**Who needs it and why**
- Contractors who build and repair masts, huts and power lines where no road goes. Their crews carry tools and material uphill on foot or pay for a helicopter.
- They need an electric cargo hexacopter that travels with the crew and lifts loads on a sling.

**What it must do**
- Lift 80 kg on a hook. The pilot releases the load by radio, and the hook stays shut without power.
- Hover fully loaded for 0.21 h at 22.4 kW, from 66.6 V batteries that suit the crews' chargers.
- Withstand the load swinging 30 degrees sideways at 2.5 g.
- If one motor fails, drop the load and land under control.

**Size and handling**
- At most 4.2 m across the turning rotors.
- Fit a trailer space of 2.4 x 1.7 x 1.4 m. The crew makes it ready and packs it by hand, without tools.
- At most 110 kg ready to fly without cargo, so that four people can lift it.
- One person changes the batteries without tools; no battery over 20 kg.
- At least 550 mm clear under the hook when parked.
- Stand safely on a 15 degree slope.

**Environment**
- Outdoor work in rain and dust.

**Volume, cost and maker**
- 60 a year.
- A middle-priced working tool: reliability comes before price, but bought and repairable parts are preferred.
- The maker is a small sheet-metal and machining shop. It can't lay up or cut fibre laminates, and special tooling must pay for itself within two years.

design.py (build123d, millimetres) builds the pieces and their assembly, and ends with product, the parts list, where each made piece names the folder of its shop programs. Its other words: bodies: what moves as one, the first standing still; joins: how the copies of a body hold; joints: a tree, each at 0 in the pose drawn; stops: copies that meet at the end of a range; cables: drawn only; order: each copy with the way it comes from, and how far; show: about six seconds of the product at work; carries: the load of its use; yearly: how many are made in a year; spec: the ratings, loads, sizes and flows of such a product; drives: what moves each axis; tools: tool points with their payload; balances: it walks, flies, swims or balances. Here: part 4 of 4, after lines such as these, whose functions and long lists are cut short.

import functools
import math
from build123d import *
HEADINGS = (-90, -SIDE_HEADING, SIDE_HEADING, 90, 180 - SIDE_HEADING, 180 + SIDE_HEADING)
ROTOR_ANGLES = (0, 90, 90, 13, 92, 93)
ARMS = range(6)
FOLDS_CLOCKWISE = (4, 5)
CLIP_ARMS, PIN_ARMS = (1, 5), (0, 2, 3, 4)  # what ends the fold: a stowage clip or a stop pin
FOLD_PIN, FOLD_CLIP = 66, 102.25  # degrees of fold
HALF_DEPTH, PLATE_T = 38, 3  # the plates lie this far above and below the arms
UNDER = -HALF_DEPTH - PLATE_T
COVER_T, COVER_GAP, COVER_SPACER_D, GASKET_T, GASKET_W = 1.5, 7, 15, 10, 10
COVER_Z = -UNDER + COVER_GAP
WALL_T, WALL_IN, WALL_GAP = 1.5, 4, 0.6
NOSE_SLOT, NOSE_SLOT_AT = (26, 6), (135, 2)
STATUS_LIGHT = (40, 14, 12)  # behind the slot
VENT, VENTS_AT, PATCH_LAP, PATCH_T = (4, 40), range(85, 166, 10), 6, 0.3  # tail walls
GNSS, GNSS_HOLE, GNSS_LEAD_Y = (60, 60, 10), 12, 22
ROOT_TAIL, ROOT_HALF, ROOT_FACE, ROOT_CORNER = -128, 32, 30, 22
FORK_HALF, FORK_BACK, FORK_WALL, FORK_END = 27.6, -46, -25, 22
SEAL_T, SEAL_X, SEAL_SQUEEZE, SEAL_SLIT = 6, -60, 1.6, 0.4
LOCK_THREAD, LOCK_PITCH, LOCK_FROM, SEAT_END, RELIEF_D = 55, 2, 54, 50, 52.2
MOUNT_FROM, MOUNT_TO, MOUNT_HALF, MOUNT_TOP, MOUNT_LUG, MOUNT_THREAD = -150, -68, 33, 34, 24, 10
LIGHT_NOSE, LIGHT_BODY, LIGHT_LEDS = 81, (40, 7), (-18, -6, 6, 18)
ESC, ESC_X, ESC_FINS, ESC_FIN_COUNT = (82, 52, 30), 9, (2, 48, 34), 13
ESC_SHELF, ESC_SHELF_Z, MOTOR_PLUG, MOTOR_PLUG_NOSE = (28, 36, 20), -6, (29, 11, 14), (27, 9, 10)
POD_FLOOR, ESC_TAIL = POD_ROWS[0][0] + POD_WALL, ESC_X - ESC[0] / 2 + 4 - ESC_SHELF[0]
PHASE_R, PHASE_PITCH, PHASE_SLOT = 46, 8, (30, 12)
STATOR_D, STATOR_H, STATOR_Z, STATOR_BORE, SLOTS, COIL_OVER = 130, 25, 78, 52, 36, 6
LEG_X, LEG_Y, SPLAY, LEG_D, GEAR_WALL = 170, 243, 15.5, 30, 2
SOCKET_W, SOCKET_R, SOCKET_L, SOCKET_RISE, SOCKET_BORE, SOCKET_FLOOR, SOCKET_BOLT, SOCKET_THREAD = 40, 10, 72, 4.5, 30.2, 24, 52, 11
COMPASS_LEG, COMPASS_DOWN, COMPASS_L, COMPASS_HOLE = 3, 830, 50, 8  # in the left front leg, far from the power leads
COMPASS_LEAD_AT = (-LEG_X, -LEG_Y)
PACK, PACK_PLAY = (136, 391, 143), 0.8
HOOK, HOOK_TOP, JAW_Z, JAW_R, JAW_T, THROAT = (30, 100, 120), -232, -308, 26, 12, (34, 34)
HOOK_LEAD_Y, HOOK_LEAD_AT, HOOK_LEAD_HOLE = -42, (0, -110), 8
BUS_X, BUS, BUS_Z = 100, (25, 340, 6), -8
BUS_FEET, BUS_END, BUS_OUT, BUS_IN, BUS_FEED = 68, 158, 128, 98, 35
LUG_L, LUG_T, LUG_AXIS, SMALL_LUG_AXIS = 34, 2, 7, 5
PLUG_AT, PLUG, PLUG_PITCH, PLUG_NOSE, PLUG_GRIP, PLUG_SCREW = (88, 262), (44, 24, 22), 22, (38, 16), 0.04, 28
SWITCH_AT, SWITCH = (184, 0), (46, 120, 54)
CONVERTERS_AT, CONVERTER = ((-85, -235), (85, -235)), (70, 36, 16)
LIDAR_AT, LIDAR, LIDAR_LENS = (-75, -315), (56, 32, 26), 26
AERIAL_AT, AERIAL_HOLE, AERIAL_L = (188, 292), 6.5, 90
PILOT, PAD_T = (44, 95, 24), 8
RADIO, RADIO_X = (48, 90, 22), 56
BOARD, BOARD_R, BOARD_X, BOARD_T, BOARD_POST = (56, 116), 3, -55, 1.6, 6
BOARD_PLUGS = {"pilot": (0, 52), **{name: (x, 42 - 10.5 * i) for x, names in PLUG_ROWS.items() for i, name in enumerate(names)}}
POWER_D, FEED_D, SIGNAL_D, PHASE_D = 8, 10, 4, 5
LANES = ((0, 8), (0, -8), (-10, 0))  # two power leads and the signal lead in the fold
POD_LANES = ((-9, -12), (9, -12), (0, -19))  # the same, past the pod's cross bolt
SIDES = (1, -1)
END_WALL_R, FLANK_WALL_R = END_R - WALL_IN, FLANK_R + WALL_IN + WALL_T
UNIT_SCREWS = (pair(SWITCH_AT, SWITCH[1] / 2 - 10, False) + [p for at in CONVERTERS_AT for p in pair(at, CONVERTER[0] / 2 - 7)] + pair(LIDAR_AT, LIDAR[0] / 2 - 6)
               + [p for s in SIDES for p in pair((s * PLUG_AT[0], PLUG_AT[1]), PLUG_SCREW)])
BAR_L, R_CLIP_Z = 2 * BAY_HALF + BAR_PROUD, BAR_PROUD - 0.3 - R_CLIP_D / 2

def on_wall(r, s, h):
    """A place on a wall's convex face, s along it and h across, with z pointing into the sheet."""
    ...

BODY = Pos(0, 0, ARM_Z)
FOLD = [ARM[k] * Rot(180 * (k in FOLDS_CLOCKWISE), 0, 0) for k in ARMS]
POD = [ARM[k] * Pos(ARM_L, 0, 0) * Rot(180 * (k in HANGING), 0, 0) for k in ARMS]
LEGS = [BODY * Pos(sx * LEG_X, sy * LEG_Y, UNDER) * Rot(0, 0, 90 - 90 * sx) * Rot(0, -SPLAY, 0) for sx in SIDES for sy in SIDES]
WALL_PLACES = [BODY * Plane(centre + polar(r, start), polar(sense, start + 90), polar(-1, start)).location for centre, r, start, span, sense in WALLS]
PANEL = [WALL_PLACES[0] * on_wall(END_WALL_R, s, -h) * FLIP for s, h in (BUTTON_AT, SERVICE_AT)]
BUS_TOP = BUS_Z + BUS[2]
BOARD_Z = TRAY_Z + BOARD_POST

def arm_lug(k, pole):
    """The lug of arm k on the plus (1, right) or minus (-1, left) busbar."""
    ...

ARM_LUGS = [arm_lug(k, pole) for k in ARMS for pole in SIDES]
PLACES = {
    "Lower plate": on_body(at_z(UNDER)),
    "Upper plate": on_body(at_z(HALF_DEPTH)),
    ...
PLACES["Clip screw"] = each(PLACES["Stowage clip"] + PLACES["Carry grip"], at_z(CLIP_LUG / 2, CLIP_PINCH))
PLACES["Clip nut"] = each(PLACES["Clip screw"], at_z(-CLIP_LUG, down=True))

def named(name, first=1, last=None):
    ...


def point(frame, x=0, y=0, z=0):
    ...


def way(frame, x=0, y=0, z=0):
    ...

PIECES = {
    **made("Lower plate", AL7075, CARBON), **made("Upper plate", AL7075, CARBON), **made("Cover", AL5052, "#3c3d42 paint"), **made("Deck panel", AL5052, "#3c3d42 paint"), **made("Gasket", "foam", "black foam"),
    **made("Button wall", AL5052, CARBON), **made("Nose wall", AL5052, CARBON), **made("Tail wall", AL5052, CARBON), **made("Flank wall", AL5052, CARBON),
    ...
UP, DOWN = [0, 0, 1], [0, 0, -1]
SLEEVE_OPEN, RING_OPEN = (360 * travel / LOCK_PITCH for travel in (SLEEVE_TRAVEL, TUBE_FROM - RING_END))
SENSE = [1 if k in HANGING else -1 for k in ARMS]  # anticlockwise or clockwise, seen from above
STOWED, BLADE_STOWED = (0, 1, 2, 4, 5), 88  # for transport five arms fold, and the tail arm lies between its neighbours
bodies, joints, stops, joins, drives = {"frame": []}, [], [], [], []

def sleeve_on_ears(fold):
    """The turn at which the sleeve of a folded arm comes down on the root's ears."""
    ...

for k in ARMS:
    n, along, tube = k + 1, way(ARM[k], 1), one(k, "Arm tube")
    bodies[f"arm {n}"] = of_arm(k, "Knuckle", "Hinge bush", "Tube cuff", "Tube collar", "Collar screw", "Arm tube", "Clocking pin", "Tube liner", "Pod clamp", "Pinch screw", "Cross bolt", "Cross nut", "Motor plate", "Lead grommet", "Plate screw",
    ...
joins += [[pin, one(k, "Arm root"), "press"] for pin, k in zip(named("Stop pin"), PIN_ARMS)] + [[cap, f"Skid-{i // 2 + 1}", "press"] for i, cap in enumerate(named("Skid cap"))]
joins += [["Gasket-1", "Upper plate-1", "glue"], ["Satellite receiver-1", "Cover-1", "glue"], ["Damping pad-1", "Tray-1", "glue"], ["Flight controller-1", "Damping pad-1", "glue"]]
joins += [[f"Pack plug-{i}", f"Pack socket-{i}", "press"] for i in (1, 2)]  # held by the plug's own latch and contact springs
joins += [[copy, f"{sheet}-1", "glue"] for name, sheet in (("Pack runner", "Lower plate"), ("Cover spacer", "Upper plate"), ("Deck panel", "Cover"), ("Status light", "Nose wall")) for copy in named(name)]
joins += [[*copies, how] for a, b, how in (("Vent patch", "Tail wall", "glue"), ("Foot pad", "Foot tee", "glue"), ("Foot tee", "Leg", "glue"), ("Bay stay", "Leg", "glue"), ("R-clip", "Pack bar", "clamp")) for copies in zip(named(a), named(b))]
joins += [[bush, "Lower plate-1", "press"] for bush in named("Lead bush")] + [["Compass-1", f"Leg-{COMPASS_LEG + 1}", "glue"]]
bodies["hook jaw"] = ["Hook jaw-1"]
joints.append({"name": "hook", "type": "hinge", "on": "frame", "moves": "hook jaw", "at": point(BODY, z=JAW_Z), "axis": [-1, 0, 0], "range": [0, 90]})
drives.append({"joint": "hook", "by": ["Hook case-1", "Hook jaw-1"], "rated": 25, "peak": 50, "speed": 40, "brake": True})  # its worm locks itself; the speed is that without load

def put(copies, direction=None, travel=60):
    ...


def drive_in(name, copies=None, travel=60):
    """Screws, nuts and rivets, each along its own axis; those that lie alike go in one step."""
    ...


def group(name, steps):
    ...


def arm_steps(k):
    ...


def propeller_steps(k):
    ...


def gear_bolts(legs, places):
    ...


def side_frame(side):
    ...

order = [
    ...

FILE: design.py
    put([copy for name in ("Main switch", "Converter", "Rangefinder", "Pack socket", "Tray post") for copy in named(name)], UP), *drive_in("Unit screw", named("Unit screw", 1, len(UNIT_SCREWS) + 4)),
    put("Aerial-1", DOWN), *drive_in("Aerial nut"),

    group("avionics", [put("Tray-1"), put("Radio-1", UP), *drive_in("Unit screw", named("Unit screw", len(UNIT_SCREWS) + 9)), put(named("Board spacer"), UP), put("Hub board-1", UP), *drive_in("Board screw"), *drive_in("Board nut"),
                       put("Damping pad-1", UP), put("Flight controller-1", UP)]),
    put("@avionics", UP), *drive_in("Unit screw", named("Unit screw", len(UNIT_SCREWS) + 5, len(UNIT_SCREWS) + 8)),
    group("button wall", [put("Button wall-1"), *drive_in("Arming button"), *drive_in("Service socket"), *drive_in("Panel nut")]), put("@button wall", UP),
    group("nose wall", [put("Nose wall-1"), put("Status light-1", way(WALL_PLACES[1] * on_wall(END_WALL_R, *NOSE_SLOT_AT), z=1), 20)]), put("@nose wall", UP),
    *[step for i, place in enumerate(PLACES["Vent patch"], 1)
      for step in (group(f"tail wall {i}", [put(f"Tail wall-{i}"), put(f"Vent patch-{i}", way(place * on_wall(END_WALL_R, VENTS_AT[4], 0), z=1), 20)]), put(f"@tail wall {i}", UP))],
    put(named("Flank wall"), UP), put(named("Post") + named("Leg pillar"), UP), put(named("Bay side"), DOWN, 230), *drive_in("Post screw"), put(named("Pack runner"), DOWN, 230),
    *[step for k in ARMS for step in arm_steps(k)],
    put(named("Arm lug"), UP), *drive_in("Lug screw", named("Lug screw", 1, len(ARM_LUGS))), put("Upper plate-1", UP), *drive_in("Upper root screw"),
    group("left legs", side_frame(1)), group("gear", [*side_frame(0), put(named("Brace"), [-1, 0, 0]), put("@left legs", [-1, 0, 0]), *gear_bolts(range(4), (2,))]),
    put("@gear", DOWN, 320), *drive_in("Socket screw", travel=110),
    group("floor", [put("Bay floor-1"), put(named("Pack guide"), UP), put("Keel collar-1", DOWN), *drive_in("Keel collar screw"), *drive_in("Guide screw"), *drive_in("Guide nut")]),
    {"put": ["@floor"], "path": [[0, 0, -120], [700, 0, 0]]}, *drive_in("Rivet"), *drive_in("Stay bolt", travel=30), *drive_in("Stay nut", travel=30),
    put(["Hook case-1", "Hook jaw-1"], DOWN), *drive_in("Hook bolt"), *drive_in("Cargo nut", named("Cargo nut", 5)),
    put("Gasket-1", UP), put(named("Cover spacer"), UP), group("cover", [put("Cover-1"), put(named("Deck panel"), UP), put("Satellite receiver-1", UP), put("Dome-1", UP), *drive_in("Dome screw")]), put("@cover", UP), *drive_in("Cover screw"),
    *[step for k in ARMS for step in propeller_steps(k)],
    put(named("Pack"), [0, 1, 0], 600),
    *[step for i, bar in enumerate(PLACES["Pack bar"], 1) for step in (group(f"bar {i}", [put(f"Pack bar-{i}"), *drive_in("Thumb screw", [f"Thumb screw-{i}"])]), put(f"@bar {i}", way(bar, z=1), BAR_L + 20), put(f"R-clip-{i}", way(bar, -1), 30))],
    put(named("Pack plug"), DOWN, 30),
]


# ---- Cables
def cable(d, colour, corners):
    """A cable along straights between corners (a point on the frame, or body and point), bent round each corner."""
    corners = [c if isinstance(c[0], str) else ("frame", point(BODY, *c)) for c in corners]
    points = [Vector(*p) for _, p in corners]
    ways = [(b - a).normalized() for a, b in zip(points, points[1:])]
    through = [(corners[0][0], points[0], ways[0])]
    for (body, _), p, a, b in zip(corners[1:], points[1:], ways, ways[1:]):
        reach = 3.4 * d * math.tan(math.radians(a.get_angle(b)) / 2)
        through += [(body, p - a * reach, a), (body, p + b * reach, b)] if reach > 2 else [(body, p, (a + b).normalized())]
    through.append((corners[-1][0], points[-1], ways[-1]))
    return {"d": d, "finish": f"{colour} rubber", "through": [[body, [round(v, 2) for v in p], [round(v, 4) for v in w]] for body, p, w in through]}


LOOM_Z = 40  # signal leads come down on the hub board from this height


def to_board(name):
    x, y = BOARD_PLUGS[name]
    return [(BOARD_X + x, y, LOOM_Z), (BOARD_X + x, y, BOARD_Z + BOARD_T + 8)]


def down_the_arm(k, lane):
    """From inside the body through root, fold and tube to the speed controller. The three leads run in one braided sleeve."""
    y, z = LANES[lane]
    in_body = [(ROOT_TAIL - 22, y / 2, z), (SEAL_X - 20, y, z), (FORK_BACK, y, z)]
    in_pod = POD_LANES[lane]
    in_arm = [point(FOLD[k], x, y, z) for x in (LOCK_FROM, 400)] + [point(POD[k], x, *in_pod) for x in (MOUNT_FROM - 20, ESC_TAIL)]
    return [("frame", point(FOLD[k], *p)) for p in in_body] + [(f"arm {k + 1}", p) for p in in_arm]


def arm_cables(k):
    end, side, body = (1 if k in (2, 3, 4) else -1), (0, 1, 1, 0, -1, -1)[k], f"arm {k + 1}"
    leads = []
    for pole, colour in zip(SIDES, ("red", "black")):
        lug, crosses = BODY * arm_lug(k, pole), side == -pole
        lane = int((crosses if side else pole > 0) == (k in FOLDS_CLOCKWISE))
        over = [(pole * 5, end * 162, 25 + 5 * pole), (side * 120, end * 186, 25 + 5 * pole)] if crosses else []
        leads.append(cable(POWER_D, colour, [("frame", point(lug, x, 0, LUG_AXIS)) for x in (LUG_L, LUG_L + 28)] + over + down_the_arm(k, lane)))
    approach = [(side * 125, end * 140, LOOM_Z - 3)] if side else [(-15, end * 150, LOOM_Z)]
    leads.append(cable(SIGNAL_D, "grey", to_board(body)[::-1] + approach + down_the_arm(k, 2)))
    lamp = [(ESC_X + ESC[0] / 2, 0, 10), (66, 0, 10), (66, 0, MOUNT_TOP - LIGHT_BODY[1])]
    leads.append(cable(3, "grey", [(body, point(POD[k], *p)) for p in lamp]))
    return leads + [cable(PHASE_D, "black", [(body, point(POD[k], -PHASE_R, y, z)) for z in (ESC_SHELF_Z + MOTOR_PLUG[2], STATOR_Z - COIL_OVER)]) for y in (-PHASE_PITCH, 0, PHASE_PITCH)]


# Leads are drawn without their small plugs and ties, and a lead of several cores as one
# Rails:
#   66.6 V (54 to 76 V), 340 A in hover, 900 A for seconds: two packs -> plugs -> 35 mm2 -> main switch -> plus busbar; minus straight to its busbar. The switch pre-charges the controllers before it closes.
#   12 V left, 1.3 A, and 12 V right, 3.4 A: each from a fused tap of the switch, live while a pack is plugged in, through its own converter to the hub board. They are nowhere joined, and every outlet has a fuse.
#   5 V left and right, 1.3 A: one regulator on each 12 V rail, each with its own lead to the flight controller, which runs on either. They feed nothing else.
#   The switch and its taps return through a 2.5 mm2 lead to the minus busbar.
# Loads and inputs:
#   Motors 1 to 6: three phase leads and a plug from the pod's speed controller (90 A hover, 118 A rated, 212 A peak); 2 x 16 mm2 from the busbars (56 A hover, 150 A peak). No brake, no encoder.
#   Each controller has a PWM and telemetry lead of its own through the hub board, with no supply in it, and feeds its arm light.
#   Stop: the main switch latches. The arming button turns it on and off, and the radio's two stop outputs together turn it off; either cuts all six drives until the button is switched off and on again. A broken lead or a restart of the flight controller leaves it as it is.
#   Left rail: radio 0.7 A. Right rail: hook 2.5 A, rangefinder 0.1 A, status light 0.2 A. These, the packs (cells, current, heat) and the main switch (current, voltage) report on a 250 kbit/s CAN bus that carries no throttle.
#   Satellite receiver, compass and service socket (data only): each from a current-limited port of the flight controller. Aerial: coax from the radio.
FEED_Z, LUG_Z, SOCKET_Y, SWITCH_X = 10 - HALF_DEPTH, BUS_TOP + LUG_AXIS, PLUG_AT[1] - PLUG[1] / 2, SWITCH_AT[0]
INNER_POLE, OUTER_POLE, PILOT_END = PLUG_AT[0] - PLUG_PITCH / 2, PLUG_AT[0] + PLUG_PITCH / 2, PILOT[1] / 2
cables = [lead for k in ARMS for lead in arm_cables(k)] + [
    *[cable(FEED_D, colour, [(s * x, PACK[1] / 2, -125), (s * x, PLUG_AT[1], -125), (s * x, PLUG_AT[1], UNDER - PLUG[2])]) for s in SIDES for x, colour in zip((OUTER_POLE, INNER_POLE)[::s], ("red", "black"))],
    cable(FEED_D, "red", [(OUTER_POLE, SOCKET_Y, FEED_Z), (OUTER_POLE, 205, FEED_Z), (SWITCH_X + 11, 125, FEED_Z), (SWITCH_X + 11, SWITCH[1] / 2, FEED_Z)]),
    cable(FEED_D, "red", [(-INNER_POLE, SOCKET_Y, FEED_Z), (-INNER_POLE, 195, FEED_Z), (0, 182, 6), (90, 172, FEED_Z), (SWITCH_X - 11, 110, FEED_Z), (SWITCH_X - 11, SWITCH[1] / 2, FEED_Z)]),
    *[cable(FEED_D, "red", [(SWITCH_X - SWITCH[0] / 2, s * BUS_FEED, LUG_Z), (BUS_X + LUG_L, s * BUS_FEED, LUG_Z)]) for s in SIDES],
    cable(FEED_D, "black", [(-OUTER_POLE, SOCKET_Y, FEED_Z), (-OUTER_POLE, 215, FEED_Z), (-180, 140, FEED_Z), (-180, BUS_FEED, LUG_Z), (-BUS_X - LUG_L, BUS_FEED, LUG_Z)]),
    cable(FEED_D, "black", [(INNER_POLE, SOCKET_Y, FEED_Z), (INNER_POLE, 208, FEED_Z), (0, 200, 6), (-90, 160, FEED_Z), (-198, 80, FEED_Z), (-198, -BUS_FEED, LUG_Z), (-BUS_X - LUG_L, -BUS_FEED, LUG_Z)]),
    cable(SIGNAL_D, "black", [(x, y, BUS_TOP + SMALL_LUG_AXIS + up) for x, y, up in ((-BUS_X - LUG_L, 0, 0), (-152, 0, 0), (-152, -20, 18), (-152, -80, 18), (150, -80, 18), (SWITCH_X, -90, 0), (SWITCH_X, -SWITCH[1] / 2, 0))]),
    *[cable(SIGNAL_D, "red", [(SWITCH_X + s * 10, -SWITCH[1] / 2, FEED_Z), (SWITCH_X + s * 10, -120, FEED_Z), *over, (x, -192, FEED_Z), (x, y + CONVERTER[1] / 2, FEED_Z)])
      for s, (x, y), over in zip((-1, 1), CONVERTERS_AT, ([(70, -170, FEED_Z), (0, -180, 2)], []))],
    *[cable(SIGNAL_D, "yellow", [(x * 0.7, y + CONVERTER[1] / 2, FEED_Z), (x * 0.7, -195, FEED_Z), (x * 0.45, -165, 5), (x * 0.45, -95, 22), *to_board(name)]) for (x, y), name in zip(CONVERTERS_AT, ("left supply", "right supply"))],
    cable(SIGNAL_D, "grey", [(SWITCH_X, 0, SWITCH[2] - HALF_DEPTH), (SWITCH_X, 0, 33), (150, 0, LOOM_Z), *to_board("switch")]),
    cable(SIGNAL_D, "grey", [(-10, PILOT_END, 22), (-10, 80, 22), (-42, 80, LOOM_Z), *to_board("pilot")]),
    *[cable(3, "red", [(x, -PILOT_END, z), (x, -72, z), (x - 20, -72, LOOM_Z), *to_board(name)]) for x, z, name in ((-17, 26, "left feed"), (-10, 18, "right feed"))],
    *[cable(3, "grey", [(s * PLUG_AT[0], PACK[1] / 2, -112), (s * PLUG_AT[0], PLUG_AT[1], -112), (s * PLUG_AT[0], PLUG_AT[1], UNDER - PLUG[2])]) for s in SIDES],
    *[cable(3, "grey", [(s * PLUG_AT[0], PLUG_AT[1], 20 - HALF_DEPTH), (s * PLUG_AT[0], PLUG_AT[1], 22), (s * 60, 150, 22), (s * 25 - 55, 100, LOOM_Z), *to_board(name)]) for s, name in zip(SIDES, ("right pack", "left pack"))],
    cable(SIGNAL_D, "grey", [*[("frame", point(WALL_PLACES[1] * on_wall(END_WALL_R, *NOSE_SLOT_AT), z=WALL_T + STATUS_LIGHT[2] + z)) for z in (0, 30)], (60, -200, 22), (-20, -110, 34), *to_board("light")]),
    cable(3, "grey", [*[("frame", point(LEGS[COMPASS_LEG], x, 0, z)) for x, z in ((7, -COMPASS_DOWN), (7, 8 - SOCKET_BOLT), (0, -SOCKET_FLOOR - 4), (0, -8))], (*COMPASS_LEAD_AT, UNDER), (*COMPASS_LEAD_AT, UNDER + 8), (*COMPASS_LEAD_AT, 8), (-120, -LEG_Y, 12), (4, -130, 18), (4, -PILOT_END, 18)]),
    cable(SIGNAL_D, "grey", [(RADIO_X - 10, RADIO[1] / 2, 16), (RADIO_X - 10, 95, 16), (-25, 95, LOOM_Z), *to_board("radio")]),
    cable(3, "black", [(0, GNSS_LEAD_Y, COVER_Z + COVER_T), (0, GNSS_LEAD_Y, LOOM_Z - 1), (0, 120, LOOM_Z - 1), (24, 120, 22), (10, 75, 22), (10, PILOT_END, 22)]),
    cable(3, "black", [(*AERIAL_AT, UNDER + 9), (*AERIAL_AT, 30), (150, 262, 30), (RADIO_X + 12, 90, 16), (RADIO_X + 12, RADIO[1] / 2, 16)]),
    cable(SIGNAL_D, "black", [(0, HOOK_LEAD_Y, HOOK_TOP), (0, HOOK_LEAD_Y, -70), (*HOOK_LEAD_AT, -70), (*HOOK_LEAD_AT, LOOM_Z), *to_board("hook")]),
    cable(SIGNAL_D, "grey", [(LIDAR_AT[0], LIDAR_AT[1] + LIDAR[1] / 2, -22), (LIDAR_AT[0], -278, -22), (-70, -235, 22), (-70, -110, 34), *to_board("rangefinder")]),
    *[cable(SIGNAL_D, "grey", [("frame", point(place, z=-depth)), ("frame", point(place, z=-depth - 25)), (-128, -272, 15), (-128, -200, 30), *end])
      for place, depth, end in zip(PANEL, (20, 16), ([(-125, -70, 34), *to_board("button")], [(14, -120, 26), (14, -PILOT_END, 26)]))],
]

product = {
    "name": "Folding cargo hexacopter, 80 kg payload",
    "yearly": 60,
    "pieces": PIECES,
    "bodies": bodies,
    "joins": joins,
    "joints": joints,
    "stops": stops,
    "drives": drives,
    "tools": [{"on": "Hook jaw-1", "at": point(BODY, z=JAW_Z - JAW_R), "payload_kg": 80}],
    "balances": True,
    "carries": [{"on": ["Hook jaw-1"], "newtons": 785}],
    "cables": cables,
    "order": order,
    "show": [{"move": {**{f"rotor {k + 1}": 1080 for k in ARMS}, "hook": 54}, "seconds": 1.5, "steady": True},
             {"move": {**{f"rotor {k + 1}": 1800 for k in ARMS}, "hook": 90}, "seconds": 1, "steady": True},
             {"move": {**{f"rotor {k + 1}": 1980 + (SENSE[k] * (HEADINGS[k] + 90 - ROTOR_ANGLES[k]) - 180) % 360 for k in ARMS}, "hook": 66}, "seconds": 0.8},
             {"move": {**{f"blade {k + 1}{j}": s * SENSE[k] * BLADE_STOWED for k in STOWED for j, s in zip("ab", SIDES)}, **{f"ring {k + 1}": RING_OPEN for k in STOWED}, "hook": 42}, "seconds": 0.8},
             {"move": {f"sleeve {k + 1}": SLEEVE_OPEN for k in STOWED}, "seconds": 0.3},
             {"move": {**{f"fold {k + 1}": FOLD_PIN for k in STOWED if k in PIN_ARMS}, "hook": 21}, "seconds": 0.9},
             {"move": {**{f"fold {k + 1}": FOLD_CLIP for k in CLIP_ARMS}, "hook": 0}, "seconds": 1.1},
             {"move": {f"sleeve {k + 1}": sleeve_on_ears(FOLD_CLIP if k in CLIP_ARMS else FOLD_PIN) for k in STOWED}, "seconds": 0.3}],
    "spec": {"grams": 85000, "volts": 66.6, "watts": 22400, "run_hours": 0.21,
             "loads": [{"on": "Hook jaw-1", "newtons": 1960, "way": [0.5, 0, -0.866], "at": point(BODY, z=JAW_Z - JAW_R)}]},  # the cargo at 2.5 g, swung 30 degrees sideways
}
